We are a young company that hires survey equipment to marine research groups. Our customers need a tracked underwater crawler that is lowered from a ship, drives over the seabed and sends back measurements and pictures.

1. Twelve a year, built to order. The first must be with a customer within six months.
2. Aim for a build cost of €60,000 each, without the survey instruments.
3. It works in seawater down to 300 m.
4. At most 1.2 m wide, 1.3 m long and 1.3 m high, with its lifting point, and 230 kg in air.
5. One crane hook lifts it. The hook needs a closed eye at least 100 mm clear, good for 4,500 N.
6. It carries 15 kg of customers' instruments at the front, besides our own set: a multibeam sonar (3.9 kg, four M6 threads on 90 × 100 mm), two acoustic heads (47 mm, M8 thread below), two lamps (50 mm body), a water probe (45 mm) and a turbidity sensor (50 mm).
7. The pilot needs live pictures ahead and to both sides, from the horizon down to the seabed just in front.
8. It drives at 0.4 m/s or more on soft mud, with a mean ground pressure below 3 kPa when loaded.
9. Loaded, it must also turn on the spot on a dry deck.
10. Our tether brings isolated 375 V DC, 1.5 kW, with data on the same cores. It ends in a three-contact plug for a 5/8-18 inlet and a shackle with a 16 mm pin. It may pull backwards with 1,800 N. On a snag the crawler must slide, not tip.
11. The crew must be able to hose mud out of the tracks without dismantling them.
12. If commands stop, the tracks stop within 1 s. A failed sensor must not stop tracks, lamps or pictures.

The designer's answer:

## What the seabed and the deck ask

- **Depth.** 300 m of seawater is 1,025 × 9.81 × 300 = 3.0 MPa.
- **Deck turn.** This sizes the drives. At the limit of 230 kg plus 15 kg the crawler weighs 2,403 N. With a friction of 0.8 and 655.5 mm of track on the ground, turning takes 0.8 × 2,403 × 0.6555 / 4 = 315 N m. The tracks run 820 mm apart, so each pulls 384 N, or 59 N m at a sprocket of 154 mm pitch radius.
- **Mud.** Two belts 180 mm wide give 2 × 0.18 × 0.6555 = 0.236 m². At 3 kPa the loaded crawler may weigh 72 kg in water.
- **Lift.** 4,500 N, half to each side.

## Layout: an open frame between two track modules

Square aluminium tube, 40 × 4 mm, is welded into an open box. It carries the housings inside, foam above and beside, and the instruments ahead. Each track bolts to two legs, so a whole module comes off for service.

| Choice | Taken | Alternative | Why it loses |
|---|---|---|---|
| Keeping water out of the drives | Oil-filled cans, 0.5 bar above the sea | Dry cans | A shaft seal for 5 bar would face 30 bar |
| Weight on mud | About 62 litres of foam | No foam | Some 40 kg heavier: (43 + 40 + 15) × 9.81 / 0.236 = 4.1 kPa |
| Electronics | Two housings, 450 and 300 mm long | One housing | 750 mm does not fit the 606 mm between the side blocks |
| Housing material | 6061 aluminium with zinc anodes | Titanium | The cost aim |
| Lifting | One hinged bail | Four-leg sling | Slack legs fall on instruments and cables |

The foam sits high, so the crawler should sink upright. The bail stands in the 94 mm gap between the top blocks and folds 50° each way.

## Driving without letting the sea in

Each drive lies in line with its rear sprocket and points inboard. A 48 V motor turns a 100:1 reducer. The driver limits the motor to 0.72 N m, so the sprocket gets 0.72 × 100 × 0.9 = 65 N m, and 130 N m for short peaks. The reducer is rated 120 N m and 190 N m.

At 3,000 rpm the sprocket makes 30 rpm. Seventeen teeth at 57 mm move the belt 969 mm a turn: 0.48 m/s.

Two 6206 bearings carry the shaft. Two belt runs at 600 N and the peak pull of 843 N load it with 2.0 kN along the track. Half the crawler's weight on deck adds 1.2 kN upwards, which makes 2.4 kN together. If the outer bush gave no help, the nearer bearing would take 2.4 × 90 / 32 = 6.8 kN, against a static rating of about 11 kN.

One tight point is the reducer's key in the shaft's socket. At 130 N m it presses 65 mm² with 200 MPa, close to the yield of 316, about 205 MPa. Normal running halves that, but shocks have no room: before release the shaft must be of a stronger stainless steel, such as duplex 1.4462.

Two lip seals stand in tandem with oil between them. Outside them the hub turns in a shroud, and greased grooves in the hub keep sand away.

## Tracks that empty themselves

Corded rubber belts are bought, since 24 a year do not pay for a mould. Acetal discs drive them through their windows. The belt's guide lugs press mud out through holes in the drums, and four 44 mm holes in each inner plate let it out and a hose in.

Three rollers carry each lower run and one the upper. They run unsealed on stainless axles. Jack bolts move the idler 24 mm back to fit the belt and 6 mm forward to tighten it.

## Pressure housings and pictures

The main tube is 200 mm across and 9 mm thick at its bored ends: 3.0 × 200 / 18 = 33 MPa. Its 20 mm caps see 1.24 × 3.0 × (91 / 20)² = 77 MPa before the ports are counted.

The cameras work dry in two acrylic domes, 178 mm across and 8 mm thick: 3.0 × 89 / 16 = 17 MPa. The main camera pans 90° each way and tilts from level to straight down. The ring that joins the domes hides the horizon from it, so a wide-angle camera pans with it and looks over the ring.

## Pieces, materials and processes

At twelve a year nothing earns a mould or a die. Sawn, laser-cut and machined stock also suits the six months.

| Pieces | Material | Process and what it asks |
|---|---|---|
| Frame tubes | 6061-T6 | Sawn, drilled, welded; closed tubes need drain holes |
| Side plates, idler guides, sensor plate | 6061-T6, anodised | Milled from plate |
| Housing tubes, caps, drive cans | 6061-T6 | Turned; lead-ins for the O-rings |
| Hubs, shafts, idler axles | Stainless 316; output shafts of a stronger one before release | Turned; then keyways, flats or threads |
| Bail, anchor, trim weights | Stainless 316 | Laser-cut, sawn, turned; bail welded, anchor folded |
| Discs, drums, rollers, collars | Acetal | Milled or turned |
| Cheeks, nose panels, housing clamps | HDPE | Cut from sheet; load-bearing screws thread into metal |
| Camera bridge, yoke, cradle | PA12 | Printed from powder |
| Foam blocks | Foam rated for the depth | Milled, painted |

Motors, reducers, bearings, seals, domes, connectors, electronic modules and the oil compensator are bought.

## Power, leads and faults

The 375 V ends in the earthed main housing, at its converter and modem. Both drives at peak take 2 × 12 A × 48 V = 1,152 W. The instrument supply adds 150 W. These 1,302 W stay below 1,500 W only if the converters lose under 13%, which their data must show.

A watchdog cuts the drives 0.5 s after the last command. The front bottle holds the computer. The four small sensors have their own data pair and a supply that can be switched off; the sonar has its own fused output. Each voltage has its own plug size. Leads are tied to the frame, and a grip holds the drive leads off the belt.

## Assembly and service

1. Weld and paint the frame.
2. Build the drives, then each track around its inner plate.
3. Leak-test the housings and clamp them into the frame.
4. Fit the cheeks with the probe and turbidity sensor on them, then the tracks; fill and bleed the oil.
5. Fit the sonar, the sensor plate with its instruments, cables, bail and foam, and trim in a tank.

The nose panels uncover the belt tensioners. The rack bolts' heads lie inside the frame, within reach with the tracks on.

## Check against the brief

| Need | Verdict |
|---|---|
| 1. First unit in six months | Not shown: delivery times are still to be asked; no piece waits for a mould |
| 2. €60,000 | Not costed, to be priced before release; stock tube, bought belts and aluminium housings serve it |
| 3. 300 m | To be tested; ported caps, domes and foam need a pressure test |
| 4. Size and mass | Size met: 1,000 × 1,160 × 1,150 mm of 1,200 × 1,300 × 1,300. Mass to be weighed: 180 kg. Dense foam, oil and cables may bring it to an estimated 207 kg of the 230 |
| 5. Lifting eye | 112 mm clear: met. 4,500 N: to be proof-loaded; the crown of the ring, 25 mm thick, sees about 83 MPa (0.318 × 4,500 × 64.5 / 1,111). The usual proof load for ship's lifting gear, twice the working load, makes that 166 MPa against a yield of 205; a ring 15 mm thick would see 293 MPa and bend for good |
| 6. Payload and instruments | Met: the seats have the sizes asked, and 15 kg adds 150 × 324 / 2 / 6,298 = 4 MPa in each front rail, 7 MPa with the rack, against a yield of about 110 beside the welds |
| 7. Pictures | Ahead: to be tested. Straight to the side: missed near the horizon, where a lamp stands in the view. Before release both lamps must move up above the sensor plate; their room beside the acoustic heads and their light on the near seabed have to be tried |
| 8. Speed and mud | 0.48 m/s at full motor speed; on mud to be tested. Pressure: (43 + 15) × 9.81 / 0.236 = 2.4 kPa, to be tested, as the 43 kg in water is an estimate |
| 9. Deck turn | To be tested: 59 N m needed before losses in the belts, 65 N m rated, 130 N m for short peaks |
| 10. Tether | Inlet: met, 5/8-18, three pins, 600 V 10 A for 375 V 4 A. Supply: open until the converters' losses are known. Shackle: met, 18 mm eye. 1,800 N: met, 78 MPa in the anchor against a yield of 205. Snag: to be tested; the nose lifts at about 490 N, and the tracks should slip by 340 N |
| 11. Hosing | To be tested |
| 12. Faults | Power cut after 0.5 s; standstill within 1 s to be tested. Small sensors: met, by their own supply and data pair. Sonar: not shown that its data cannot block the network and the pictures; its port on the switch needs a traffic limit |

The model does not have three changes yet: its lamps have not moved up above the sensor plate, its output shafts are still of 316, and its network switch is not yet specified with a traffic limit.

Trade-offs that I accept:

- There is no brake. Unpowered drivers short the motor windings, and on deck the tracks are chocked.
- The idlers have no recoil spring, so a stone in the belt loads the cords directly. This stays open: their breaking load must be compared with what shaft and bearings bear.
- With a full payload at the front, the ground pressure under the nose is about twice the mean.
- The sonar hides the ground directly below the dome.

design.py (build123d, millimetres) builds the pieces and their assembly, and ends with product, the parts list, where each made piece names the folder of its shop programs. Its other words: bodies: what moves as one, the first standing still; joins: how the copies of a body hold; joints: a tree, each at 0 in the pose drawn; stops: copies that meet at the end of a range; couples: gears, screws, belts and cables; rolls: how it runs on the floor; cables: drawn only; order: each copy with the way it comes from, and how far; show: about six seconds of the product at work; along: threaded on before the wire is fixed; bends: pressed aside as the other moves; yearly: how many are made in a year; spec: the ratings, loads, sizes and flows of such a product; drives: what moves each axis; tools: tool points with their payload. Part 1 of 4:

FILE: design.py
"""Tracked seabed crawler. The instrument rack is the front (-y); the robot's left is +x; y = 0 lies under the bail."""

import math
from functools import cache

from build123d import *


UP, DOWN, LEFT, RIGHT, REAR, FRONT = (0, 0, 1), (0, 0, -1), (1, 0, 0), (-1, 0, 0), (0, 1, 0), (0, -1, 0)
SIDES = (1, -1)  # left, right
ON = (Align.CENTER, Align.CENTER, Align.MIN)
UNDER = (Align.CENTER, Align.CENTER, Align.MAX)

# ---- Threads and fasteners (A4 stainless, but for those that hold the reducers) ----
PORT, LINK_THREAD, TETHER_THREAD, DRIVE_THREAD = 11.11, 12.7, 15.88, 19.05  # 7/16-20, 1/2-20, 5/8-18 and 3/4-16 UNF; all that is screwed into them seals on the flat face
PITCH = {2: 0.4, 3: 0.5, 4: 0.7, 5: 0.8, 6: 1, 8: 1.25, 10: 1.5, PORT: 1.27, LINK_THREAD: 1.27, TETHER_THREAD: 1.411, DRIVE_THREAD: 1.588}
CORE = {2: 1.6, 3: 2.5, 4: 3.3, 5: 4.2, 6: 5, 8: 6.8, 10: 8.5, PORT: 9.9, LINK_THREAD: 11.5, TETHER_THREAD: 14.5, DRIVE_THREAD: 17.5}
CLEAR = {2: 2.4, 3: 3.4, 4: 4.5, 5: 5.5, 6: 6.6, 8: 9, 10: 11}
CAP_HEAD = {2: 3.8, 3: 5.5, 4: 7, 5: 8.5, 6: 10, 8: 13, 10: 16}
KEY_SIZE = {2: 1.5, 3: 2.5, 4: 3, 5: 4, 6: 5, 8: 6, 10: 8}
BUTTON_HEAD = {5: (9.5, 2.75), 6: (10.5, 3.3), 8: (14, 4.4)}
HEX_HEAD = {6: (10, 4), 8: (13, 5.3), 10: (16, 6.4)}
LOCK_NUT = {4: (7, 3.2, 5), 6: (10, 5.2, 7), 8: (13, 6.8, 9.2), 10: (16, 8.4, 11.4), 20: (30, 18, 24)}
WASHER = {6: (6.4, 12, 1.6), 8: (8.4, 16, 1.6), 10: (10.5, 20, 2), 20: (21, 37, 3)}
SINK = 2.24  # ISO 10642 head, in diameters
EDGE, RING_LEAD_IN = 0.5, 1.2  # chamfers on turned pieces, and on tubes that are pushed over an O-ring
CORD, GROOVE_W, GROOVE_DEPTH = 3.5, 4.7, 2.8  # housing O-rings, squeezed 20%
BARREL, BARREL_DEPTH, INSERT_L = 14, 26, 15  # in HDPE the screws go into metal: M8 barrel nuts across the clamps, M5 inserts in the cheeks

# ---- Wet-mate connectors: stem, nose, hexagon, locking sleeve. Each voltage has its own nose, so that no plug fits a socket of another ----
SIGNAL, VIDEO, MAINS, POWER = (PORT, 12.7, 19, 22), (PORT, 15.88, 19, 22), (TETHER_THREAD, 19.05, 24, 28), (DRIVE_THREAD, 25.4, 27, 35)  # 24, 5, 375 and 48 V
LINK = (LINK_THREAD, 14.29, 19, 22)  # 24 V and data between the two housings; it fits no instrument's socket
SOCKET_THREAD, NOSE, NOSE_WALL, SLEEVE_ZS, PLUG_END = 14, (10, 22), 2.85, (11, 33), 48
MAINS_PINS, MAINS_PIN_R, MAINS_PIN_D = 3, 3.8, 3

# ---- Frame: square aluminium tube, sizes on the tubes' centre lines ----
TUBE, TUBE_WALL = 40, 4
HALF = TUBE / 2
RAIL_X, HOOP_Y, LOW_Z, TOP_Z = 265, 310, 275, 605
FRAME_X, DECK_Z = RAIL_X + HALF, TOP_Z + HALF
BUMPER_Y = -654
FRONT_CROSS_Y, MID_CROSS_Y = -112, 60
LEG_YS, LEG_FOOT_Z = (-215, 120), 70
CRUSH_D, CRUSH_PLAY = {8: 12, 10: 16}, 0.5  # sleeves that keep M8 and M10 bolts from crushing the tubes
RIVET_NUT = (11, 17)  # M8
HOOP_HOLES = (-190, -95, 0, 95, 190)
POST_HOLE_Z = 393
SPARE_LOW_YS = (-185, -160)
SPARE_FRONT_YS = {"small": -577, "top": (-498, -478), "side": (-503, -481)}
SPARE_BUMPER_X = 190
DRAIN_D, TOP_DRAIN_Y, LOW_DRAIN_Y, CROSS_DRAIN_X = 9, 200, 250, 95  # the tubes that are welded shut at both ends flood and drain through these
GRIP, GRIP_LEAD, DRIVE_LEAD_D = (18, 48, 20), 12, 11  # holds the drive leads on the left rear post, away from the belt
GRIP_NOTCH = DRIVE_LEAD_D - 0.5
CHEEK_BOLTS = [(-420, LOW_Z), (-375, LOW_Z)]
CORNER_BOLTS = [(-HOOP_Y, LOW_Z), (-HOOP_Y, 350)]  # through cheek, post and gusset
GUSSET_BOLTS = [(-270, LOW_Z)]
GUSSET_T = 4
GUSSET = [(y - HOOP_Y, z + LOW_Z, r) for y, z, r in ((-19, -19, 4), (54, -19, 4), (54, 19, 4), (19, 19, 6), (19, 90, 4), (-19, 90, 4))]

# ---- Buoyancy blocks ----
TOP_FLOAT, TOP_FLOAT_YS = (872, 150, 85), (-274, -122, 122, 274)
SIDE_FLOAT, SIDE_FLOAT_X, SIDE_FLOAT_Z, SIDE_BOLT_DZ = (694, 210, 140), 303, 490, 80
FLOAT_EDGE, FLOAT_HOLE, FLOAT_RECESS, FLOAT_GRIP = 8, 18, 32, 53
FLOAT_POCKET, FLOAT_POCKET_R = (570, 166, 116), 15  # in each side block's inboard face, so that the robot weighs 43 kg in water with little ballast
SLEEVE_FLANGE = 4
SLEEVE = [(17.7, 0, FLOAT_GRIP), (30, FLOAT_GRIP, FLOAT_GRIP + SLEEVE_FLANGE)]
SLEEVE_BORE = [(CLEAR[10], 0, FLOAT_GRIP + SLEEVE_FLANGE)]
SPACER = [(24, 0, SIDE_FLOAT_X - FRAME_X)]
SPACER_BORE = [(CLEAR[10], 0, SIDE_FLOAT_X - FRAME_X)]

# ---- Track module: X along the track, Z outward, origin midway between the wheels; the right one is the left turned over ----
TRACK_X, TRACK_Y, AXLE_Z = 410, -70, 182
BELT_W, BELT_PITCH, TEETH, CLEATS = 180, 57, 17, 40
WHEEL_X = (CLEATS - TEETH) * BELT_PITCH / 4
BELT_IN, BELT_OUT = 145, 160
CLEAT_BASE, CLEAT_TIP, CLEAT_BLEND, CLEAT_END, FLEX_GROOVE = 31, 16, 5, 4, 3
WINDOW, WINDOW_MOUTH = (25, 30), 32
LUG_BASE, LUG_TIP, LUG_R = (26, 22), (14, 14), 129  # guide lugs
PLATE_R, PLATE_T, PLATE_IN = 140, 15, 70
PLATE_OUT = PLATE_IN + PLATE_T
SEAM_X, TONGUE_X, TONGUE_Y, SEAM_GAP, SEAM_R = -322, -232, 47, 0.6, 4.5
PANEL_SCREWS = [(-43, 66), (-59, 0), (-43, -66)]  # from the idler's centre
STAY_X, STAY_Y = 170, 105
FRONT_STAYS, REAR_STAYS = ([(x, s * STAY_Y) for s in SIDES] for x in (-STAY_X, STAY_X))
ROLLER_D, ROLLER_PITCH, ROLLER_GROOVE, ROLLER_BORE = 66, 115, (32, -14, 14), 22.225  # 7/8 inch reamer
ROLLER_Y = BELT_IN - ROLLER_D / 2
AXLE_HOLES = [(k * ROLLER_PITCH, s * ROLLER_Y) for s in SIDES for k in (-1, 0, 1)]  # alike above and below, so that the plates suit both sides
LEG_BOLT_DZ = (LOW_Z - AXLE_Z, 0, AXLE_Z - LOW_Z)
LEG_BOLTS = [(y - TRACK_Y, dz) for y in LEG_YS for dz in LEG_BOLT_DZ]
AXLE_D, STAY_D, AXLE_SEAT, AXLE_SINK, AXLE_THREAD, END_PLAY = 22, 22, 16, 6, 28, 0.5
POCKET_DEPTH, POCKET_Y, POCKET_R, RIB, BUSH_RIB = 10, 96, 12, 24, 44  # in the outer plate's inside
FLUSH_HOLES, FLUSH_D = [(s * ROLLER_PITCH / 2, t * STAY_Y) for s in SIDES for t in SIDES], 44  # mud leaves the track through the inner plate, between the rollers
ROLLER, ROLLER_INSIDE = ([(d, END_PLAY - PLATE_IN, PLATE_IN - END_PLAY)] for d in (ROLLER_D, ROLLER_BORE))
GUIDE_T, GUIDE_IN = 15, 55
GUIDE_WINDOWS, GUIDE_WINDOW_D = [(x, y) for x in (20, 80) for y in (52, -52)] + [(128, 0)], 44
SLACKEN, TAKE_UP = 24, 6  # the idler's travel, to fit the belt and to stretch it
JACK_Z, JACK_HEAD_X, JACK_PLAY, JACK_NECK, JACK_STOP, JACK_POCKET = 62, 65, 0.5, 4.5, 5, (11, 17)
IDLER_AXLE_D, IDLER_FLATS, SLOT_PLAY = 25, 20, 0.3
IDLER_AXLE = [(IDLER_AXLE_D, END_PLAY - PLATE_IN, PLATE_IN - END_PLAY)]

# ---- Wheels ----
# Only the tips of the teeth reach the belt's windows
DISC_T, DISC_BORE = 24, 50
ROOT_CLEAR = 10  # under the belt's lugs, which press mud from there out through the drums' holes
TOOTH = [(LUG_R - ROOT_CLEAR, 13, 4.5), (BELT_IN, 11.3), (157, 6, 2)]  # radius, half width, corner radius
MUD_HOLE_R, MUD_HOLE_D = 121, 24
DISC_WINDOW_R, DISC_WINDOW_D, DISC_WINDOWS = 78, 42, 8
HUB_BOLT_R, HUB_BOLTS, DRUM_BOLT_R, DRUM_BOLT_TEETH = 39, 4, 110, (2, 6, 10, 14)
# The hub screws, at 20 N m, draw steel sleeves against the hub's flange. Pressed into the disc, these carry its torque, and no preload passes through the acetal
HUB_SLEEVE_D, HUB_SLEEVE_TIGHT, HUB_SLEEVE_EDGE = 13, 0.05, 0.3
HUB_SLEEVE, HUB_SLEEVE_BORE = ([(d, 0, DISC_T)] for d in (HUB_SLEEVE_D + HUB_SLEEVE_TIGHT, 8.5))
DRUM_W, DRUM_WEB = 38, 12
DRUM = [(2 * BELT_IN, 0, DRUM_W)]
DRUM_BORE = [(200, 0, DRUM_WEB), (268, DRUM_WEB, DRUM_W)]
HUB_FLANGE = (96, DISC_T / 2, DISC_T / 2 + 10)
# The drive hub's end runs in the bearing housing's shroud, where its grooves, packed with grease, keep sand from the seals. The nut, at 80 N m, presses it on 150 mm2 of the shaft's shoulder with 130 MPa
HUB_START, HUB_END, HUB_SEAT, IDLER_HUB_END = -25, 40, 24, 53
DRIVE_HUB = [(DISC_BORE - 0.05, HUB_START, HUB_FLANGE[1]), HUB_FLANGE, (44, HUB_FLANGE[2], HUB_END)]
HUB_GROOVES = [(45, z, z + 1.6) for z in (-23, -19.5, -16)]
DRIVE_HUB_BORE = [(HUB_SEAT, HUB_START, HUB_END)]
IDLER_HUB = [(42, -IDLER_HUB_END, -HUB_FLANGE[1]), (DISC_BORE - 0.05, -HUB_FLANGE[1], HUB_FLANGE[1]), HUB_FLANGE, (42, HUB_FLANGE[2], IDLER_HUB_END)]
IDLER_HUB_BORE = [(28, -IDLER_HUB_END, -32), (27, -32, 32), (28, 32, IDLER_HUB_END)]
HUB_KEY, HUB_KEY_Z, HUB_KEY_SUNK = (8, 7, 45), 10, 4  # DIN 6885 A

# ---- Drive ----
# It lies along the module's Z on the sprocket's axis
BEARING = (30, 62, 16)  # 6206
BEARING_ZS = (-98, -66)
# Two seals in tandem, both with their lips toward the oil. The chamber between them is filled with oil too, so that at any depth neither bears more than the compensator's 0.5 bar
SEAL, SEAL_WEB, CHAMBER = (30, 47, 7), (34, -40, -38), (43, -38, -34)
SEAL_BACKS = (SEAL_WEB[1], CHAMBER[2] + SEAL[2])
FLANGE_D, FLANGE_Z, PILOT_D, FLANGE_BOLT_R, FLANGE_BOLTS = 150, -100, 100, 65, 6
CAN_D, CAN_BORE, CAN_SEAT, CAN_END, SPIGOT = 120, 104, 105, -370, 16
TIE_R, TIE_RODS, MOUNT_BOLT_R, MOUNT_BOLTS = 67, 4, 45, 6
MOUNT_Z, REDUCER_Z, MOTOR_Z, MOTOR_END, CAN_CAP_Z = FLANGE_Z - SPIGOT, -138, -248, -338, CAN_END - 14
NOSE_D, NOSE_Z, CIRCLIP_Z = 76, -26, BEARING_ZS[1] + BEARING[2]
SHROUD, SHROUD_BORE = (59, NOSE_Z, -DISC_T / 2 - 1), DISC_BORE + 1
HOUSING = [(CAN_SEAT - 0.06, MOUNT_Z, FLANGE_Z), (FLANGE_D, FLANGE_Z, -PLATE_OUT), (PILOT_D - 0.03, -PLATE_OUT, -PLATE_IN), (NOSE_D, -PLATE_IN, NOSE_Z), SHROUD]
HOUSING_BORE = [(BEARING[1], MOUNT_Z, CIRCLIP_Z), (54, CIRCLIP_Z, SEAL_WEB[1] - SEAL[2]), (SEAL[1], SEAL_WEB[1] - SEAL[2], SEAL_WEB[1]), SEAL_WEB, CHAMBER,
                (SEAL[1], CHAMBER[2], NOSE_Z), (SHROUD_BORE, *SHROUD[1:])]
HOUSING_GROOVE = (CAN_SEAT - 2 * GROOVE_DEPTH, -108 - GROOVE_W / 2, -108 + GROOVE_W / 2)
MOUNT = [(102, REDUCER_Z, MOUNT_Z), (BEARING[1] - 0.05, MOUNT_Z, BEARING_ZS[0])]
MOUNT_BORE = [(60, REDUCER_Z, REDUCER_Z + 3), (42, REDUCER_Z + 3, MOUNT_Z), (54, MOUNT_Z, BEARING_ZS[0])]  # 80 mm planetary reducer: pilot 60
UNIT_BOLT_R, MOUNT_SEAT_Z, MOUNT_RECESS = 35, -124, 11  # reducer and 60 mm motor: four screws on 70
SHAFT_START, SHAFT_END, NUT_THREAD, JOURNAL, JOURNAL_PLAY = -134, 80, (20, 1.5, HUB_END - 1, 68.5), 16, 0.3
CHROME = 0.05  # the seals' track is ground under size by this coat, and ends at 29.95
BEARING_SEAT, SEAL_TRACK = (BEARING[0] + 0.01, BEARING_ZS[0], CIRCLIP_Z + 1), (SEAL[0] - (0.05 + 2 * CHROME), CIRCLIP_Z + 1, HUB_START)
SHAFT = [(38, SHAFT_START, BEARING_ZS[0]), BEARING_SEAT, SEAL_TRACK, (HUB_SEAT - 0.02, HUB_START, NUT_THREAD[2]),
         (NUT_THREAD[0], *NUT_THREAD[2:]), (JOURNAL - JOURNAL_PLAY, NUT_THREAD[3], SHAFT_END)]
SHAFT_SOCKET, SOCKET_KEYWAY = (20, SHAFT_START, SHAFT_START + 40), (6, 12.8, 30)  # width, from the axis, length
SHAFT_GROOVES = [(28.6, CIRCLIP_Z, CIRCLIP_Z + 1.6), (17.6, NUT_THREAD[2], NUT_THREAD[2] + 3.15)]  # DIN 471 30; thread relief
BEARING_SPACER = [(38, BEARING_ZS[0] + BEARING[2], BEARING_ZS[1])]
BEARING_SPACER_BORE = [(BEARING[0] + 0.2, *BEARING_SPACER[0][1:])]
OUTER_SPACER = [(BEARING[1] - 0.2, *BEARING_SPACER[0][1:])]
OUTER_SPACER_BORE = [(54, *BEARING_SPACER[0][1:])]
CAN = [(CAN_D, CAN_END, FLANGE_Z)]
CAN_INSIDE = [(CAN_SEAT, CAN_END, CAN_END + 20), (CAN_BORE, CAN_END + 20, FLANGE_Z - 20), (CAN_SEAT, FLANGE_Z - 20, FLANGE_Z)]
CAN_CAP = [(FLANGE_D, CAN_CAP_Z, CAN_END), (CAN_SEAT - 0.06, CAN_END, CAN_END + SPIGOT)]
CAN_CAP_BORE = [(86, CAN_END, CAN_END + SPIGOT)]
CAN_CAP_GROOVE = (HOUSING_GROOVE[0], CAN_END + 8 - GROOVE_W / 2, CAN_END + 8 + GROOVE_W / 2)
LEAD_PORT_X, OIL_PORT_X, ELBOW_H, ELBOW_REACH = 22, -26, 12, 34
BLEED_Z, BLEED_FLAT = -250, (1, 16)  # depth and width of the bonded seal's seat
FILL_Z, FILL_THREAD, FILL_HOLE = (CHAMBER[1] + CHAMBER[2]) / 2, 8.5, 3
OIL_HOLE, AIR_HOLE, AIR_HOLE_R = 7, 4, 24.5
MOTOR_PLUG, MOTOR_PLUG_Y, MOTOR_PLUG_NOSE, MOTOR_PLUG_SCREW_X = (30, 10, 10), 24.5, (16, 6, 5), 11.5
BUSH_D, BUSH_FLANGE, BUSH_POCKET, BUSH_TIGHT = 18, (24, 1), 11.5, 0.08
RATIO, TRAVEL = 100, TEETH * BELT_PITCH

# ---- Bail ----
BAIL_Z, BAIL_W, BAIL_T, BAIL_X, BAIL_KNEE, BAIL_SLOPE = 704, 50, 8, 283, 22, 45
RING_Z, RING_OUT, RING_IN, RING_T, RING_EDGE, RING_FOOT_Z = 1077, 146, 112, 25, 4, 984
WEB_Z, WEB_T = 960, 6
CROSSBAR_D, CROSSBAR_SEAT = 28, 20
STRIP, STRIP_Z, STRIP_HOLES = (26, 139, 6), 674, (82, 127)
FOLD, LOCK_R, LUG_BOLT_Y = 50, 33, 25  # folded further, the legs would meet the top blocks
CROSSBAR_END = FRAME_X + BAIL_T + 1
CROSSBAR = [(JOURNAL - JOURNAL_PLAY, -CROSSBAR_END, -BAIL_X), (CROSSBAR_SEAT - 0.2, -BAIL_X, BAIL_T - BAIL_X), (CROSSBAR_D, BAIL_T - BAIL_X, BAIL_X - BAIL_T),
            (CROSSBAR_SEAT - 0.2, BAIL_X - BAIL_T, BAIL_X), (JOURNAL - JOURNAL_PLAY, BAIL_X, CROSSBAR_END)]
BAIL_RUN = BAIL_X - RING_T / 2 - BAIL_T / 2 / math.sin(math.radians(BAIL_SLOPE))
BAIL_LEG_L = BAIL_RUN / math.cos(math.radians(BAIL_SLOPE))

# ---- Instrument rack ----
CHEEK_T, CHEEK_TOP, CHEEK_ARM_Z, CHEEK_FRONT, CHEEK_NOSE, CHEEK_R_OUT, CHEEK_R_IN = 15, 670, 636, -490, -660, 265, 120
CHEEK_WINDOWS = [(-414, 537, 72), (-466, 604, 36), (-506, 627, 20)]
CHEEK_SMALL_Y, CHEEK_SMALL_ZS = -472, (487, 460, 385, 360)
# The cheeks sit on tapped sleeves, which bolts from inside the frame draw against the tubes' inner walls: no preload passes through the HDPE
CHEEK_SLEEVE_L, CHEEK_SLEEVE_FLATS, CHEEK_SLEEVE_THREAD = TUBE - TUBE_WALL + CHEEK_T, 21, 22
CHEEK_SLEEVE = [(CRUSH_D[10] - 0.1, 0, CHEEK_SLEEVE_L), (24, CHEEK_SLEEVE_L, CHEEK_SLEEVE_L + 4)]
CHEEK_SLOTS, CHEEK_SLOT_PLAY = [(*p, 0) for p in CHEEK_BOLTS] + [(*CORNER_BOLTS[1], 90)], 2  # they point at the round hole in the corner, so that the cheek can swell but not rock
RACK_Y, RACK_T, RACK_WING, RACK_CENTRE, RACK_OPENING = -610, 15, (300, 50), (115, 90), 116
RACK_TOP, RACK_SCREW_DY = CHEEK_TOP + RACK_T, 25
RACK_SPARE, DOME_POST = (110, 65), (80, 65)
HEAD_X, HEAD_D, FOOT_H, HEAD_SPIGOT, HEAD_LEAD = 170, 47, 31, (30, 4), (62, 15)
FOOT = [(HEAD_D, 0, FOOT_H)]
FOOT_BORE = [(CLEAR[8], 0, FOOT_H - HEAD_SPIGOT[1]), (HEAD_SPIGOT[0], FOOT_H - HEAD_SPIGOT[1], FOOT_H)]
LAMP_X, LAMP_Z, LAMP_PIVOT_Z, LAMP_D, LAMP_TILT, LAMP_TAIL = 228, 585, 634, 50, 30, 40
COLLAR_T, COLLAR_SIZE, EAR_X, EAR_TOP, TONGUE_W = 28, 72, 22, 12, 20
PINCH, PINCH_RECESS, PINCH_THREAD = (12, -30.5), 8, 27  # the screw that clamps the lamp
HANGER_T, HANGER_W, HANGER_SCREWS = 24, 72, (-28, 0, 28)
HANGER_STOP = COLLAR_T / 2 * math.sin(math.radians(LAMP_TILT)) + EAR_TOP * math.cos(math.radians(LAMP_TILT))
DOME_RING_Z, DOME_RING_D, DOME_RING_H, DOME_RING_BORE = 578, 218, 24, 136
DOME_R, DOME_WALL, DOME_FLANGE = 89, 8, (192, 4)
DOME_SEAT_D, DOME_SEAT_ZS = DOME_FLANGE[0] + 0.5, (DOME_FLANGE[1], DOME_RING_H - DOME_FLANGE[1])
DOME_CLAMP_T, DOME_CLAMP_BORE, DOME_SCREW_R, DOME_SCREWS = 3, 179, 103, 8  # the clamps are the ring's two faces
DOME_GROOVE = (88.25, 3.4, 1.9)  # radius, width, depth for an O-ring 174 x 2.5, in the middle of the flange
DOME_FLAT_Y, DOME_FLAT_W, DOME_PORT_X, DOME_PORT_Z, DOME_PASSAGE = 108, 84, 28, DOME_RING_H / 2, 7
POST, POST_THREAD = [(12, 0, CHEEK_TOP - DOME_RING_Z - DOME_RING_H - DOME_CLAMP_T)], 15
# The camera's axes cross in the sphere's centre, so that it always looks squarely through the lower dome
CAMERA_Z, CAMERA_BODY, CAMERA_SCREW_X, CAMERA_SETBACK, CAMERA_DIP = DOME_RING_Z + DOME_SEAT_ZS[1], (24, 18, 22), 8, 12, 35
CAMERA_BACK = CAMERA_SETBACK + CAMERA_BODY[1] / 2
# From there the ring hides the horizon. A wide-angle driving camera pans with it and sees over the ring, along a radius of the upper dome
DRIVING_BODY, DRIVING_SCREW_X, DRIVING_R, DRIVING_RISE = (20, 10, 14), 6, 54, 22
BRIDGE_R, BRIDGE_W, BRIDGE_FOOT, BRIDGE_SCREW_X = 77, 10, (28, 8, 4), 10
BRIDGE_SCREWS = [(s * BRIDGE_SCREW_X, (DOME_RING_BORE + BRIDGE_FOOT[1]) / 2) for s in SIDES]
SERVO, SERVO_X, SERVO_TAB, SERVO_SCREWS, HORN_Z, HORN_SCREW = (23, 12, 24), -5.5, 2, (-19.5, 8.5), 14, 6.5
YOKE_TOP, YOKE_W, TILT_X, PRINT_WALL = 32, 20, 32, 3
PAN_Z = CAMERA_Z + YOKE_TOP + HORN_Z
SONAR, SONAR_Y, SONAR_SCREWS = (124, 205, 65), -669, [(x, y) for x in (-45, 45) for y in (-600, -500)]
SONAR_PLATE_T, SONAR_BOLT_X, SONAR_SPARE_YS = 4, 93, (-620, -600)
SONAR_PLATE = [(-106, -674, 3), (106, -674, 3), (106, -580, 10), (66, -468, 5), (-66, -468, 5), (-106, -580, 10)]
SONAR_Z = LOW_Z + HALF + SONAR_PLATE_T
PROBE_X, PROBE_Y, PROBE_D, PROBE_ZS, PROBE_STEM_Z = 245, -455, 45, (297, 490, 610), 720
PROBE_COLLAR_ZS, PROBE_COLLAR_T, PROBE_SCREW_DY, PROBE_RAIL = (322, 474), 22, 19, (54, 196, 10)
PROBE_RAIL_Z, PROBE_EAR, COLLAR_BAND = 403, (10, 35), 4
HOOK_D, HOOK_WALL, HOOK_R, HOOK_SUNK, HOOK_RISE, HOOK_DROP = 6, 1, 26, 12, 50, 12
SENSOR_X, SENSOR_Z, SENSOR_Y, SENSOR_D, SENSOR_COLLAR_Y, SENSOR_COLLAR_T, SENSOR_EAR = -245, 373, -517, 50, -450, 34, (-3, 38)
SLIT = 3

# ---- Pressure housings: Z runs from the port cap into the tube, Y is up ----
POD_WALL, POD_SCREWS, CLAMP_T, CLAMP_GAP, TRAY_T, TRAY_NECK_L, TRAY_FLANGE = 10, 6, 25, 1.5, 3, 22, 28
LINER_T, LINER_SQUEEZE = 2, 0.3  # rubber under the clamps keeps their grip as the HDPE settles
BOTTLE_PORT_R, BOTTLE_PORT_ANGLES = 42, range(-20, 201, 55)  # link, sonar, dome, lamps, sensors; 17 of room between the sleeves
BOTTLE = dict(d=140, length=300, cap=15, at=(-75, -227, 458), tray=(110.6, 270, 44), tray_y=-22, tray_screw=12, board=(100, 100), board_y=-110,
              ports=[(BOTTLE_PORT_R * math.cos(math.radians(a)), BOTTLE_PORT_R * math.sin(math.radians(a))) for a in BOTTLE_PORT_ANGLES], kinds=[LINK, SIGNAL, VIDEO, SIGNAL, SIGNAL],
              modules=[(-21, -220), (32, -220)], vent=(0, -38),
              terminals={"J1": (30, 42), "J2": (20, 24), "J3": (0, 42), "J4": (-16, 24), "J5": (-30, 42), "J6": (-21, -43), "J7": (22, -43), "J8": (-42, -28)})
MAIN = dict(d=200, length=450, cap=20, at=(180, 185, 467), tray=(160, 420, 100), tray_y=-40, tray_screw=35, board=(140, 120), board_y=-130,
            ports=[(66, 26), (26, 62), (-26, 62), (-66, -18)], kinds=[LINK, POWER, POWER, MAINS], modules=[(-39, -275), (39, -275), (0, -380), (10, -48, 90)], vent=(66, -18),
            terminals={"J1": (0, 50), "J2": (-45, -50), "J3": (45, -50), "J4": (14, 14), "J5": (12, -45), "J6": (-20, 50), "J7": (-14, -50)})
MODULE_SCREW_DY, BOARD_INSET, BOARD_HOLE, BOARD_T, STANDOFF_D, STANDOFF_H = 25, 5, 3.2, 1.6, 4.2, 10
BRICK, BRICK_Y, BRICK_SCREW_X, BRICK_FOOT = (100, 46, 26), 16, 44, 9
RESISTOR_SIZE, RESISTOR_Y, RESISTOR_SCREW_X, RESISTOR_FOOT = (38, 25, 12), -58, 15, 4  # SOT-227
LEAK_PROBE = (20, 6, 2)
EARTH, BOND, BOND_X, EYELET_T, EYELET_L = (-62, 34), (-25, -45), 195, 0.8, 14  # inside and outside the housing's cap, and on the rear cross tube
BOTTLE_CLAMP_XS, BOTTLE_BOLT, BOTTLE_CLAMP_R, STRAP_SEAT = (-20, 172), HOOP_Y + BOTTLE["at"][1], 96, 40
HANGER_ARM, NOTCH_Z, CLAMP_GRIP = 16, 548, 30
SADDLE_XS, SADDLE_BOLT, SADDLE_W, SADDLE_EAR, SADDLE_BAND = (-195, 130), HOOP_Y - MAIN["at"][1], 280, 30, 20
SADDLE_WINDOW, SADDLE_WINDOW_D = (87, -137), 50  # a plug passes through it
HANGER_TUBE_Y = BOTTLE["at"][1] + BOTTLE_BOLT

# ---- At the rear ----
# Oil compensator, trim weights, anodes and the tether's anchor
COMPENSATOR_AT, COMPENSATOR_BOLT_X = (0, 128, 293), 60
WEIGHT, WEIGHT_X, WEIGHT_BOLT = (150, 120, 10), 195, 30
ANODE, BUTTON_ANODE = (100, 36, 20), (24, 10)
ANCHOR_T, ANCHOR_W, ANCHOR_TOP, ANCHOR_Z, ANCHOR_REACH, ANCHOR_EYE, TETHER_Z = 6, 160, 370, 235, 80, (56, 18), 345
INLET_HOLE, INLET_SLOT = 16.5, 10  # the inlet's lead drops in through the slot


def place(origin, out=UP, along=None):
    """A place whose Z points out and whose X runs along."""
    return Plane(origin=tuple(origin), x_dir=along or (REAR if abs(out[0]) > 0.9 else LEFT), z_dir=out).location


def circle_of(radius, count, start=0, centre=(0, 0)):
    angles = [math.radians(start + 360 * k / count) for k in range(count)]
    return [(centre[0] + radius * math.cos(a), centre[1] + radius * math.sin(a)) for a in angles]


def level(points, z):
    return [(x, y, z) for x, y in points]


def drill(points, d, depth, out=UP):
    """Holes into the piece being built, from a face that looks out."""
    with Locations(*[place(p, out) for p in points]):
        Cylinder(d / 2, depth, align=UNDER, mode=Mode.SUBTRACT)


def tap(points, d, depth, out=UP):
    """Blind threads, drilled three pitches deeper."""
    drill(points, d, depth, out)
    drill(points, CORE[d], depth + 3 * PITCH[d], out)


def countersink(points, d, depth, out=UP):
    drill(points, CLEAR[d], depth, out)
    with Locations(*[place(p, out) for p in points]):
        Cone(CLEAR[d] / 2, SINK * d / 2, (SINK * d - CLEAR[d]) / 2, align=UNDER, mode=Mode.SUBTRACT)


def outline(corners):
    """A sketch through corners (x, y), rounded where they are (x, y, radius)."""
    with BuildSketch() as sketch:
        Polygon(*[c[:2] for c in corners], align=None)
        for x, y, *radius in corners:
            if radius:
                fillet(sketch.vertices().sort_by_distance((x, y, 0))[0], radius[0])
    return sketch.sketch


def contour(steps, inside=False, edge=EDGE):
    """The line (radius, z) along steps (diameter, from, to), with every standing corner chamfered."""
    way, points = -1 if inside else 1, []
    for k, (d, start, end) in enumerate(steps):
        for z, other, along in ((start, k - 1, 1), (end, k + 1, -1)):
            drop = way * (d - steps[other][0]) / 2 if 0 <= other < len(steps) else 2 * edge
            c = min(edge, drop) if d else 0
            points += [(d / 2 - way * c, z), (d / 2, z + along * c)][::along] if c > 0 else [(d / 2, z)]
    return [p for k, p in enumerate(points) if not k or math.dist(p, points[k - 1]) > 1e-6]


def filled(outer, inner):
    """The bore's steps over the whole length, of diameter 0 where the piece is solid."""
    start, end = outer[0][1], outer[-1][2]
    if not inner:
        return [(0, start, end)]
    return [(0, start, inner[0][1])] * (inner[0][1] > start) + list(inner) + [(0, inner[-1][2], end)] * (inner[-1][2] < end)


def half_section(outer, inner=(), grooves=(), edge=EDGE):
    """The sketch that is revolved about Z for a round piece."""
    with BuildSketch(Plane.XZ) as sketch:
        Polygon(*contour(outer, edge=edge), *contour(filled(outer, inner), True, edge)[::-1], align=None)
        for d, start, end in grooves:
            with Locations((d / 2, start)):
                Rectangle(max(s[0] for s in outer), end - start, align=Align.MIN, mode=Mode.SUBTRACT)
    return sketch.sketch


# ---- Frame ----

@cache
def tube_length(start, end, start_mitre=0, end_mitre=0):
    """Square tube along X; a mitred end is longer on the +Y side."""
    with BuildPart() as part:
        with BuildSketch(Plane.YZ.offset(start - HALF * bool(start_mitre))):
            Rectangle(TUBE, TUBE)
            Rectangle(TUBE - 2 * TUBE_WALL, TUBE - 2 * TUBE_WALL, mode=Mode.SUBTRACT)
        extrude(amount=end - start + HALF * (bool(start_mitre) + bool(end_mitre)))
        if start_mitre:
            split(bisect_by=Plane((start, 0, 0), z_dir=(1, 1, 0)))
        if end_mitre:
            split(bisect_by=Plane((end, 0, 0), z_dir=(-1, 1, 0)))
    return part.part


def across_y(xs, d):
    drill([(x, HALF, 0) for x in xs], d, TUBE, REAR)


def across_z(xs, d):
    drill([(x, 0, HALF) for x in xs], d, TUBE)


def drains(xs):
    drill([(x, 0, -HALF) for x in xs], DRAIN_D, TUBE_WALL, DOWN)


def sleeved(xs, bolt, out, sleeve=None):
    """Bolt holes whose sleeve goes in through the wall that looks out, and bears on the other."""
    mouths = [Vector(x, 0, 0) + HALF * Vector(out) for x in xs]
    drill(mouths, CLEAR[bolt], TUBE, out)
    drill(mouths, (sleeve or CRUSH_D[max(bolt, 8)]) + CRUSH_PLAY, TUBE_WALL, out)


def crush_sleeve(bolt, length):
    with BuildPart() as part:
        with BuildSketch(Plane.YZ):
            Circle(CRUSH_D[bolt] / 2)
            Circle(CLEAR[bolt] / 2, mode=Mode.SUBTRACT)
        extrude(amount=length)
    return part.part


def make_small_sleeve():
    return crush_sleeve(8, TUBE - TUBE_WALL)


def make_short_sleeve():
    return crush_sleeve(10, TUBE - TUBE_WALL)


def make_long_sleeve():
    return crush_sleeve(10, 2 * TUBE - TUBE_WALL)


def make_hoop_bar():
    with BuildPart() as part:
        add(tube_length(-RAIL_X, RAIL_X, -45, 45))
        sleeved(HOOP_HOLES, 8, DOWN)
        drill([(x, 0, -HALF) for x in BOTTLE_CLAMP_XS], RIVET_NUT[0], TUBE_WALL, DOWN)
    return part.part


def make_post():
    with BuildPart() as part:
        add(tube_length(LOW_Z - HALF, TOP_Z, 0, 45))
        across_y([SIDE_FLOAT_Z - SIDE_BOLT_DZ, SIDE_FLOAT_Z + SIDE_BOLT_DZ], CLEAR[10])
        sleeved([z for _, z in CORNER_BOLTS], 8, REAR, CRUSH_D[10])
        across_z([POST_HOLE_Z], CLEAR[8])
    return part.part


def make_top_rail():
    with BuildPart() as part:
        add(tube_length(HALF - HOOP_Y, HOOP_Y - HALF))
        across_z(TOP_FLOAT_YS, CLEAR[10])
        sleeved([-LUG_BOLT_Y, LUG_BOLT_Y], 10, FRONT)
        drains([-TOP_DRAIN_Y, TOP_DRAIN_Y])
    return part.part


def make_lower_rail():
    with BuildPart() as part:
        add(tube_length(HALF - HOOP_Y, HOOP_Y - HALF))
        across_y(LEG_YS, CRUSH_D[10] + CRUSH_PLAY)
        across_y(SPARE_LOW_YS, CLEAR[8])
        sleeved([y for y, _ in GUSSET_BOLTS], 8, REAR)
        across_z([LOW_DRAIN_Y], DRAIN_D)  # through both walls, since the right rail is the left one turned over
    return part.part


def make_front_cross_tube():
    with BuildPart() as part:
        add(tube_length(HALF - RAIL_X, RAIL_X - HALF))
        drill([(s * HOOP_HOLES[-1], 0, -HALF) for s in SIDES], CLEAR[8], TUBE_WALL, DOWN)  # the tube floods and drains here
    return part.part


def make_hanger_tube():
    """The driver for the hangers' front bolts also goes through its holes."""
    with BuildPart() as part:
        add(tube_length(HALF - RAIL_X, RAIL_X - HALF))
        across_y(BOTTLE_CLAMP_XS, CLEAR[8])
        drains([-CROSS_DRAIN_X, CROSS_DRAIN_X])
    return part.part


def make_rear_cross_tube():
    with BuildPart() as part:
        add(tube_length(HALF - RAIL_X, RAIL_X - HALF))
        across_z(SADDLE_XS, CLEAR[8])
        across_z([BOND_X], CLEAR[4])
        sleeved([s * x for s in SIDES for x in (COMPENSATOR_BOLT_X, WEIGHT_X - WEIGHT_BOLT, WEIGHT_X + WEIGHT_BOLT)], 8, REAR)
        drains([-CROSS_DRAIN_X, CROSS_DRAIN_X])
    return part.part


def make_leg():
    with BuildPart() as part:
        add(tube_length(LEG_FOOT_Z, LOW_Z + HALF))
        sleeved([AXLE_Z + dz for dz in LEG_BOLT_DZ], 10, FRONT)
    return part.part


def make_front_bar():
    with BuildPart() as part:
        add(tube_length(-RAIL_X, RAIL_X, -45, 45))
        across_z([s * SPARE_BUMPER_X for s in SIDES], CLEAR[6])
        sleeved([s * SONAR_BOLT_X for s in SIDES], 6, DOWN)
    return part.part


def make_front_rail():
    """Welded all round to the front post, where the rack and its payload bend it with 7 MPa."""
    with BuildPart() as part:
        add(tube_length(HOOP_Y + HALF, -BUMPER_Y, 0, 45))
        sleeved([-y for y, _ in CHEEK_BOLTS], 8, REAR, CRUSH_D[10])
        across_y([-y for y in SPARE_FRONT_YS["side"]], CLEAR[8])
        across_z([-y for y in SPARE_FRONT_YS["top"]], CLEAR[8])
        across_z([-SPARE_FRONT_YS["small"]], CLEAR[6])
    return part.part


def make_gusset():
    with BuildPart() as part:
        extrude(outline(GUSSET), GUSSET_T, dir=UP)
        drill(level(CORNER_BOLTS + GUSSET_BOLTS, GUSSET_T), CLEAR[8], GUSSET_T)
    return part.part


def make_cable_grip():
    """Its face x = 0 lies on the post; each notch squeezes a drive's lead."""
    depth, length, height = GRIP
    with BuildPart() as part:
        with BuildSketch():
            add(outline([(0, -length / 2), (0, length / 2), (-depth, length / 2, 2), (-depth, -length / 2, 2)]))
            with Locations(*[(0, s * GRIP_LEAD) for s in SIDES]):
                SlotOverall(2 * GRIP_NOTCH, GRIP_NOTCH, mode=Mode.SUBTRACT)
        extrude(amount=height)
        drill([(0, 0, height / 2)], CLEAR[8], depth, LEFT)
    return part.part


def make_tether_anchor():
    """The tether's strength member is shackled to the eye, so low that the tracks slip before the nose lifts; its plug goes onto the inlet above."""
    height = ANCHOR_TOP - ANCHOR_Z
    with BuildPart() as part:
        with BuildSketch(Plane.YZ):
            add(outline([(0, 0, 3 * ANCHOR_T), (ANCHOR_REACH, 0), (ANCHOR_REACH, ANCHOR_T), (ANCHOR_T, ANCHOR_T, 2 * ANCHOR_T), (ANCHOR_T, height), (0, height)]))
        extrude(amount=ANCHOR_W / 2, both=True)
        drill([(s * COMPENSATOR_BOLT_X, ANCHOR_T, LOW_Z - ANCHOR_Z) for s in SIDES], CLEAR[8], ANCHOR_T, REAR)
        drill([(0, ANCHOR_T, TETHER_Z - ANCHOR_Z)], INLET_HOLE, ANCHOR_T, REAR)
        with Locations((0, ANCHOR_T / 2, TETHER_Z - ANCHOR_Z)):
            Box(INLET_SLOT, ANCHOR_T, height, align=ON, mode=Mode.SUBTRACT)
        drill([(0, ANCHOR_EYE[0], ANCHOR_T)], ANCHOR_EYE[1], ANCHOR_T)
    return part.part


def make_trim_weight():
    with BuildPart() as part:
        with BuildSketch():
            RectangleRounded(*WEIGHT[:2], 8)
        extrude(amount=WEIGHT[2])
        drill([(s * WEIGHT_BOLT, 0, WEIGHT[2]) for s in SIDES], CLEAR[8], WEIGHT[2])
    return part.part


# ---- Buoyancy ----

def float_block(size, bolts):
    with BuildPart() as part:
        Box(*size, align=ON)
        fillet(part.edges(), FLOAT_EDGE)
        drill(level(bolts, size[2]), FLOAT_HOLE, size[2])
        drill(level(bolts, size[2]), FLOAT_RECESS, size[2] - FLOAT_GRIP)
    return part.part


TOP_FLOAT_BOLTS = [(s * RAIL_X, 0) for s in SIDES]
SIDE_FLOAT_BOLTS = [(s * HOOP_Y, t * SIDE_BOLT_DZ) for s in SIDES for t in SIDES]


def make_top_float():
    return float_block(TOP_FLOAT, TOP_FLOAT_BOLTS)


def make_side_float():
    with BuildPart() as part:
        add(float_block(SIDE_FLOAT, SIDE_FLOAT_BOLTS))
        with BuildSketch():
            RectangleRounded(*FLOAT_POCKET[:2], FLOAT_POCKET_R)
        extrude(amount=FLOAT_POCKET[2], mode=Mode.SUBTRACT)
    return part.part


def make_float_sleeve():
    with BuildPart() as part:
        revolve(half_section(SLEEVE, SLEEVE_BORE), Axis.Z)
    return part.part


def make_float_spacer():
    with BuildPart() as part:
        revolve(half_section(SPACER, SPACER_BORE), Axis.Z)
    return part.part


# ---- Track module ----

def on_belt(k):
    """The place k pitches round the belt from its nose, on the line between the wheels' centres, with X pointing out through the belt."""
    quarter, straight, step = TEETH / 4, (CLEATS - TEETH) / 2, 360 / TEETH
    top = min(max(k - quarter, 0), straight)
    bottom = min(max(k - 3 * quarter - straight, 0), straight)
    return Location((-WHEEL_X + (top - bottom) * BELT_PITCH, 0, 0), 180 - step * (k - top - bottom))


def make_belt():
    """A bought track with cleats outside, guide lugs inside, and a window for a tooth between each two cleats. Its endless cords hold the pitch; the jack bolts set it to 600 N."""
    cleats, gaps = [on_belt(k) for k in range(CLEATS)], [on_belt(k + 0.5) for k in range(CLEATS)]
    cleat = outline([(BELT_OUT - 2, -CLEAT_BASE / 2), (AXLE_Z, -CLEAT_TIP / 2, 3), (AXLE_Z, CLEAT_TIP / 2, 3), (BELT_OUT - 2, CLEAT_BASE / 2)])
    side = [(BELT_IN - 2, WINDOW[0] / 2), (BELT_OUT - 8, WINDOW[0] / 2), (BELT_OUT + 2, WINDOW_MOUTH / 2), (AXLE_Z, WINDOW_MOUTH / 2)]
    with BuildPart(mode=Mode.PRIVATE) as window:
        extrude(outline([(r, -w) for r, w in side] + side[::-1]), WINDOW[1] / 2, both=True)
    with BuildPart(mode=Mode.PRIVATE) as envelope:
        with BuildSketch():
            SlotCenterToCenter(2 * WHEEL_X, 2 * (AXLE_Z + 1))
        extrude(amount=BELT_W / 2 + 1, both=True)
        chamfer(envelope.edges().filter_by(Plane.XY), CLEAT_END + 2)
    with BuildPart(mode=Mode.PRIVATE) as lug:
        for radius, size in ((LUG_R, LUG_TIP), (BELT_IN + 0.5, LUG_BASE)):
            with BuildSketch(Plane.YZ.offset(radius)):
                Rectangle(*size)
        loft(ruled=True)
    with BuildPart() as part:
        with BuildSketch() as sketch:
            SlotCenterToCenter(2 * WHEEL_X, 2 * BELT_OUT)
            with Locations(*cleats):
                add(cleat)
            roots = [p * Pos(BELT_OUT, s * CLEAT_BASE / 2) for p in cleats for s in SIDES]
            corners = sketch.vertices()
            fillet([min(corners, key=lambda v: math.dist(v, p.position)) for p in roots], CLEAT_BLEND)
            SlotCenterToCenter(2 * WHEEL_X, 2 * BELT_IN, mode=Mode.SUBTRACT)
            with Locations(*[p * Pos(BELT_OUT, 0) for p in gaps]):
                Circle(FLEX_GROOVE, mode=Mode.SUBTRACT)
        extrude(amount=BELT_W / 2, both=True)
        add(envelope.part, mode=Mode.INTERSECT)
        with Locations(*cleats):
            add(lug.part)
        with Locations(*gaps):
            add(window.part, mode=Mode.SUBTRACT)
    return part.part


def nose_zone(gap):
    """What lies ahead of the seam between a side plate and its nose panel, grown by gap."""
    seam, tongue, y, far = SEAM_X + gap, TONGUE_X + gap, TONGUE_Y + gap, PLATE_R + 10
    return outline([(-WHEEL_X - far, -far), (seam, -far), (seam, -y, SEAM_R - gap), (tongue, -y, SEAM_R + gap),
                    (tongue, y, SEAM_R + gap), (seam, y, SEAM_R - gap), (seam, far), (-WHEEL_X - far, far)])


def side_plate_outline():
    with BuildSketch() as sketch:
        SlotCenterToCenter(2 * WHEEL_X, 2 * PLATE_R)
        add(nose_zone(SEAM_GAP / 2), mode=Mode.SUBTRACT)
    return sketch.sketch


def make_inner_plate():
    """Its top face looks into the track."""
    with BuildPart() as part:
        extrude(side_plate_outline(), PLATE_T, dir=UP)
        drill([(WHEEL_X, 0, PLATE_T)], PILOT_D, PLATE_T)
        drill(level(circle_of(FLANGE_BOLT_R, FLANGE_BOLTS, 0, (WHEEL_X, 0)), PLATE_T), CLEAR[8], PLATE_T)
        drill(level(LEG_BOLTS, PLATE_T), 10, PLATE_T)  # M10
        drill(level(FLUSH_HOLES, PLATE_T), FLUSH_D, PLATE_T)
        drill(level(FRONT_STAYS + REAR_STAYS + AXLE_HOLES, PLATE_T), AXLE_SEAT, AXLE_SINK)
        countersink(level(FRONT_STAYS + REAR_STAYS + AXLE_HOLES, 0), 10, PLATE_T, DOWN)
    return part.part


def make_outer_plate():
    """Its underside looks into the track. It is of the inner plate's alloy, so that the seats and the shaft's bush stay in line, warm or cold."""
    bays = [(RIB / 2 - STAY_X, -RIB / 2), (RIB / 2, STAY_X - RIB / 2), (STAY_X + RIB / 2, WHEEL_X - BUSH_RIB / 2)]
    tail = [(WHEEL_X + x, y, POCKET_R) for x, y in ((BUSH_RIB / 2, POCKET_Y), (72, POCKET_Y), (120, 35))]
    with BuildPart() as part:
        extrude(side_plate_outline(), PLATE_T, dir=UP)
        with BuildSketch():
            for start, end in bays:
                with Locations(((start + end) / 2, 0)):
                    RectangleRounded(end - start, 2 * POCKET_Y, POCKET_R)
            add(outline([(x, -y, r) for x, y, r in tail] + tail[::-1]))
        extrude(amount=POCKET_DEPTH, mode=Mode.SUBTRACT)
        drill(level(FRONT_STAYS + REAR_STAYS + AXLE_HOLES, 0), AXLE_SEAT, AXLE_SINK, DOWN)
        drill([(WHEEL_X, 0, 0)], BUSH_D, BUSH_POCKET, DOWN)
        countersink(level(FRONT_STAYS + REAR_STAYS, PLATE_T), 10, PLATE_T)
    return part.part


def make_nose_panel():
    with BuildPart() as part:
        with BuildSketch():
            SlotCenterToCenter(2 * WHEEL_X, 2 * PLATE_R)
            add(nose_zone(-SEAM_GAP / 2), mode=Mode.INTERSECT)
        extrude(amount=PLATE_T)
        countersink([(x - WHEEL_X, y, PLATE_T) for x, y in PANEL_SCREWS], 5, PLATE_T)
    return part.part


GUIDE_STAYS = [(x + WHEEL_X, y) for x, y in FRONT_STAYS]


def make_idler_guide():
    """Its origin is the idler's centre. One window holds the axle's slot and the pocket of the jack bolt's head, whose top bears the belt's pull on a tongue."""
    back = GUIDE_STAYS[0][0] + 16
    ahead, behind, y = TAKE_UP + IDLER_AXLE_D / 2, SLACKEN + math.sqrt((IDLER_AXLE_D / 2) ** 2 - JACK_NECK ** 2), (IDLER_FLATS + SLOT_PLAY) / 2
    near, (length, reach) = JACK_HEAD_X - JACK_PLAY, JACK_POCKET
    edge = [(-72, 14, 20), (-54, 78, 14), (back, STAY_Y + 20, 15)]
    half = [(-ahead, y, 3.5), (behind, y, 3.5), (behind, JACK_NECK), (near, JACK_NECK), (near, reach, 3.5), (near + length, reach, 3.5), (near + length, JACK_STOP, 3.5),
            (JACK_HEAD_X + HEX_HEAD[8][1], JACK_STOP)]
    with BuildPart() as part:
        extrude(outline([(x, -y, *r) for x, y, *r in edge] + edge[::-1]), GUIDE_T, dir=UP)
        extrude(outline([(x, -y, *r) for x, y, *r in half] + half[::-1]), GUIDE_T, dir=UP, mode=Mode.SUBTRACT)
        drill(level(GUIDE_WINDOWS, GUIDE_T), GUIDE_WINDOW_D, GUIDE_T)
        drill(level(GUIDE_STAYS, GUIDE_T), AXLE_SEAT, GUIDE_T)
        drill(level(PANEL_SCREWS, GUIDE_T), 5, GUIDE_T)  # M5
    return part.part


def make_idler_axle():
    with BuildPart() as part:
        revolve(half_section(IDLER_AXLE), Axis.Z)
        with Locations(*[(0, t * (IDLER_FLATS / 2 + 5), s * (GUIDE_IN - SLOT_PLAY + GUIDE_T)) for s in SIDES for t in SIDES]):
            Box(2 * IDLER_AXLE_D, 10, 2 * GUIDE_T, mode=Mode.SUBTRACT)
        drill([(IDLER_AXLE_D / 2, 0, s * JACK_Z) for s in SIDES], 8, IDLER_AXLE_D, LEFT)  # M8
    return part.part


def make_roller():
    with BuildPart() as part:
        revolve(half_section(ROLLER, ROLLER_INSIDE, [ROLLER_GROOVE]), Axis.Z)
    return part.part


def stay_steps(d, shoulder):
    end = PLATE_IN + AXLE_SINK - 0.3
    return [(AXLE_SEAT - 0.1, -end, -shoulder), (d, -shoulder, shoulder), (AXLE_SEAT - 0.1, shoulder, end)]

def stay(d, shoulder):
    """A bar between the side plates, with a spigot and a thread at each end."""
    steps = stay_steps(d, shoulder)
    with BuildPart() as part:
        revolve(half_section(steps), Axis.Z)
        for s in SIDES:
            tap([(0, 0, s * steps[-1][2])], 10, AXLE_THREAD, (0, 0, s))
    return part.part


def make_roller_axle():
    return stay(AXLE_D, PLATE_IN)


def make_front_stay():
    return stay(STAY_D, GUIDE_IN)


def make_rear_stay():
    return stay(STAY_D, PLATE_IN)


HUB_HOLES, DRUM_HOLES = circle_of(HUB_BOLT_R, HUB_BOLTS, 45), [circle_of(DRUM_BOLT_R, TEETH, 180 / TEETH)[k] for k in DRUM_BOLT_TEETH]


def make_toothed_disc():
    flank = [(r, -w, *corner) for r, w, *corner in TOOTH] + TOOTH[::-1]
    turns = [2 * math.pi * (k + 0.5) / TEETH for k in range(TEETH)]
    corners = [(x * math.cos(a) - y * math.sin(a), x * math.sin(a) + y * math.cos(a), *corner) for a in turns for x, y, *corner in flank]
    with BuildPart() as part:
        extrude(outline(corners), DISC_T, dir=UP)
        drill([(0, 0, DISC_T)], DISC_BORE, DISC_T)
        drill(level(circle_of(DISC_WINDOW_R, DISC_WINDOWS, 180 / DISC_WINDOWS), DISC_T), DISC_WINDOW_D, DISC_T)
        drill(level(HUB_HOLES, DISC_T), HUB_SLEEVE_D, DISC_T)
        drill(level(DRUM_HOLES, DISC_T), CLEAR[6], DISC_T)
    return part.part


def make_hub_sleeve():
    with BuildPart() as part:
        revolve(half_section(HUB_SLEEVE, HUB_SLEEVE_BORE, edge=HUB_SLEEVE_EDGE), Axis.Z)
    return part.part


def make_drum():
    """A hole in its web lies beside each gap between the teeth."""
    with BuildPart() as part:
        revolve(half_section(DRUM, DRUM_BORE), Axis.Z)
        drill(level(DRUM_HOLES, DRUM_WEB), CLEAR[6], DRUM_WEB)
        drill(level(circle_of(MUD_HOLE_R, TEETH), DRUM_WEB), MUD_HOLE_D, DRUM_WEB)
    return part.part


HUB_KEYWAY = HUB_SEAT / 2 + HUB_KEY[1] - HUB_KEY_SUNK + 0.3


def make_drive_hub():
    with BuildPart() as part:
        revolve(half_section(DRIVE_HUB, DRIVE_HUB_BORE, HUB_GROOVES), Axis.Z)
        with Locations((HUB_KEYWAY / 2, 0, HUB_START)):
            Box(HUB_KEYWAY, HUB_KEY[0], HUB_END - HUB_START, align=ON, mode=Mode.SUBTRACT)
        drill(level(HUB_HOLES, HUB_FLANGE[2]), 8, HUB_FLANGE[2] - HUB_FLANGE[1])  # M8
    return part.part


def make_idler_hub():
    with BuildPart() as part:
        revolve(half_section(IDLER_HUB, IDLER_HUB_BORE), Axis.Z)
        drill(level(HUB_HOLES, HUB_FLANGE[2]), 8, HUB_FLANGE[2] - HUB_FLANGE[1])  # M8
    return part.part


# ---- Drive ----

FLANGE_HOLES, TIE_HOLES = circle_of(FLANGE_BOLT_R, FLANGE_BOLTS), circle_of(TIE_R, TIE_RODS, 45)
MOUNT_HOLES, UNIT_HOLES = circle_of(MOUNT_BOLT_R, MOUNT_BOLTS), circle_of(UNIT_BOLT_R, 4, 45)
LEAD_PORT, OIL_PORT = (LEAD_PORT_X, 0), (OIL_PORT_X, 0)
BLEED_SEATS = [(0, s * (CAN_D / 2 - BLEED_FLAT[0]), BLEED_Z) for s in SIDES]
FILL_SEATS = [(0, s * (NOSE_D / 2 - BLEED_FLAT[0]), FILL_Z) for s in SIDES]
KEY_SEAT_X = HUB_SEAT / 2 - HUB_KEY_SUNK


def make_output_shaft():
    """The seals' track is plunge-ground, then hard-chromed and polished."""
    with BuildPart() as part:
        revolve(half_section(SHAFT, [SHAFT_SOCKET], SHAFT_GROOVES), Axis.Z)
        with Locations((SOCKET_KEYWAY[1] / 2, 0, SHAFT_START)):
            Box(SOCKET_KEYWAY[1], SOCKET_KEYWAY[0], SOCKET_KEYWAY[2], align=ON, mode=Mode.SUBTRACT)
        with BuildSketch(Plane.YZ.offset(KEY_SEAT_X)):
            with Locations((0, HUB_KEY_Z)):
                SlotOverall(HUB_KEY[2], HUB_KEY[0], rotation=90)
        extrude(amount=HUB_KEY[1], mode=Mode.SUBTRACT)
    return part.part


def make_bearing_housing():
    """The seals' chamber is filled through the lower screw hole until oil runs from the upper one."""
    depth, width = BLEED_FLAT
    with BuildPart() as part:
        revolve(half_section(HOUSING, HOUSING_BORE, [HOUSING_GROOVE]), Axis.Z)
        drill(level(FLANGE_HOLES, FLANGE_Z), 8, -PLATE_OUT - FLANGE_Z, DOWN)  # M8
        drill(level(TIE_HOLES, FLANGE_Z), 6, -PLATE_OUT - FLANGE_Z, DOWN)  # M6
        tap(level(MOUNT_HOLES, MOUNT_Z), 5, 15, DOWN)
        for s, seat in zip(SIDES, FILL_SEATS):
            with Locations(place(seat, (0, s, 0))):
                Box(NOSE_D, width, 2 * depth, align=ON, mode=Mode.SUBTRACT)
            tap([seat], 6, FILL_THREAD, (0, s, 0))
            drill([seat], FILL_HOLE, (NOSE_D - SEAL_WEB[0]) / 2 - depth, (0, s, 0))
    return part.part


def make_reducer_mount():
    """Its spigot also holds the inboard bearing. Either way up, oil reaches the bearings by the lower cross hole and their air leaves by the upper one."""
    with BuildPart() as part:
        revolve(half_section(MOUNT, MOUNT_BORE), Axis.Z)
        drill(level(MOUNT_HOLES, MOUNT_Z), CLEAR[5], MOUNT_Z - REDUCER_Z)
        drill(level(UNIT_HOLES, MOUNT_Z), CLEAR[6], MOUNT_Z - REDUCER_Z)
        drill(level(UNIT_HOLES, BEARING_ZS[0]), MOUNT_RECESS, BEARING_ZS[0] - MOUNT_SEAT_Z)
        drill([(0, MOUNT[0][0] / 2, (MOUNT_Z + REDUCER_Z) / 2)], OIL_HOLE, MOUNT[0][0], REAR)
        drill([(0, s * AIR_HOLE_R, MOUNT_Z) for s in SIDES], AIR_HOLE, MOUNT_Z - REDUCER_Z)
    return part.part


def make_bearing_spacer():
    with BuildPart() as part:
        revolve(half_section(BEARING_SPACER, BEARING_SPACER_BORE), Axis.Z)
    return part.part


def make_outer_spacer():
    with BuildPart() as part:
        revolve(half_section(OUTER_SPACER, OUTER_SPACER_BORE), Axis.Z)
    return part.part


def make_drive_can():
    """One screw lies at the crown of the bore and bleeds it; the one opposite drains it."""
    depth, width = BLEED_FLAT
    with BuildPart() as part:
        revolve(half_section(CAN, CAN_INSIDE, edge=RING_LEAD_IN), Axis.Z)
        for s, seat in zip(SIDES, BLEED_SEATS):
            with Locations(place(seat, (0, s, 0))):
                Box(CAN_D, width, 2 * depth, align=ON, mode=Mode.SUBTRACT)
            drill([seat], 6, CAN_D / 4, (0, s, 0))  # M6
    return part.part


def make_can_cap():
    with BuildPart() as part:
        revolve(half_section(CAN_CAP, CAN_CAP_BORE, [CAN_CAP_GROOVE]), Axis.Z)
        drill(level(TIE_HOLES, CAN_END), CLEAR[6], CAN_END - CAN_CAP_Z)
        drill([(*LEAD_PORT, CAN_END)], DRIVE_THREAD, CAN_END - CAN_CAP_Z)
        drill([(*OIL_PORT, CAN_END)], PORT, CAN_END - CAN_CAP_Z)
    return part.part


# ---- Bail ----

def make_bail_leg():
    """Flat bar along X, 45 degrees at both ends."""
    with BuildPart() as part:
        with BuildSketch():
            Polygon((BAIL_T / 2, -BAIL_T / 2), (BAIL_LEG_L - BAIL_T / 2, -BAIL_T / 2), (BAIL_LEG_L + BAIL_T / 2, BAIL_T / 2), (-BAIL_T / 2, BAIL_T / 2), align=None)
        extrude(amount=BAIL_W / 2, both=True)
    return part.part


def make_bail_end():
    with BuildPart() as part:
        extrude(outline([(-BAIL_W / 2, BAIL_KNEE), (-BAIL_W / 2, -12, 20), (-11, -LOCK_R - 13, 10), (11, -LOCK_R - 13, 10), (BAIL_W / 2, -12, 20), (BAIL_W / 2, BAIL_KNEE)]), BAIL_T, dir=UP)
        drill([(0, 0, BAIL_T)], CROSSBAR_SEAT, BAIL_T)
        drill([(0, -LOCK_R, BAIL_T)], 8, BAIL_T)  # M8
    return part.part


def ring_outline():
    foot = RING_FOOT_Z - RING_Z
    with BuildSketch() as sketch:
        Circle(RING_OUT / 2)
        with Locations((0, foot)):
            Rectangle(BAIL_W, -foot, align=(Align.CENTER, Align.MIN))
        fillet([v for v in sketch.vertices() if foot < v.Y < 0 and abs(v.X) < BAIL_W], 14)
        Circle(RING_IN / 2, mode=Mode.SUBTRACT)
    return sketch.sketch
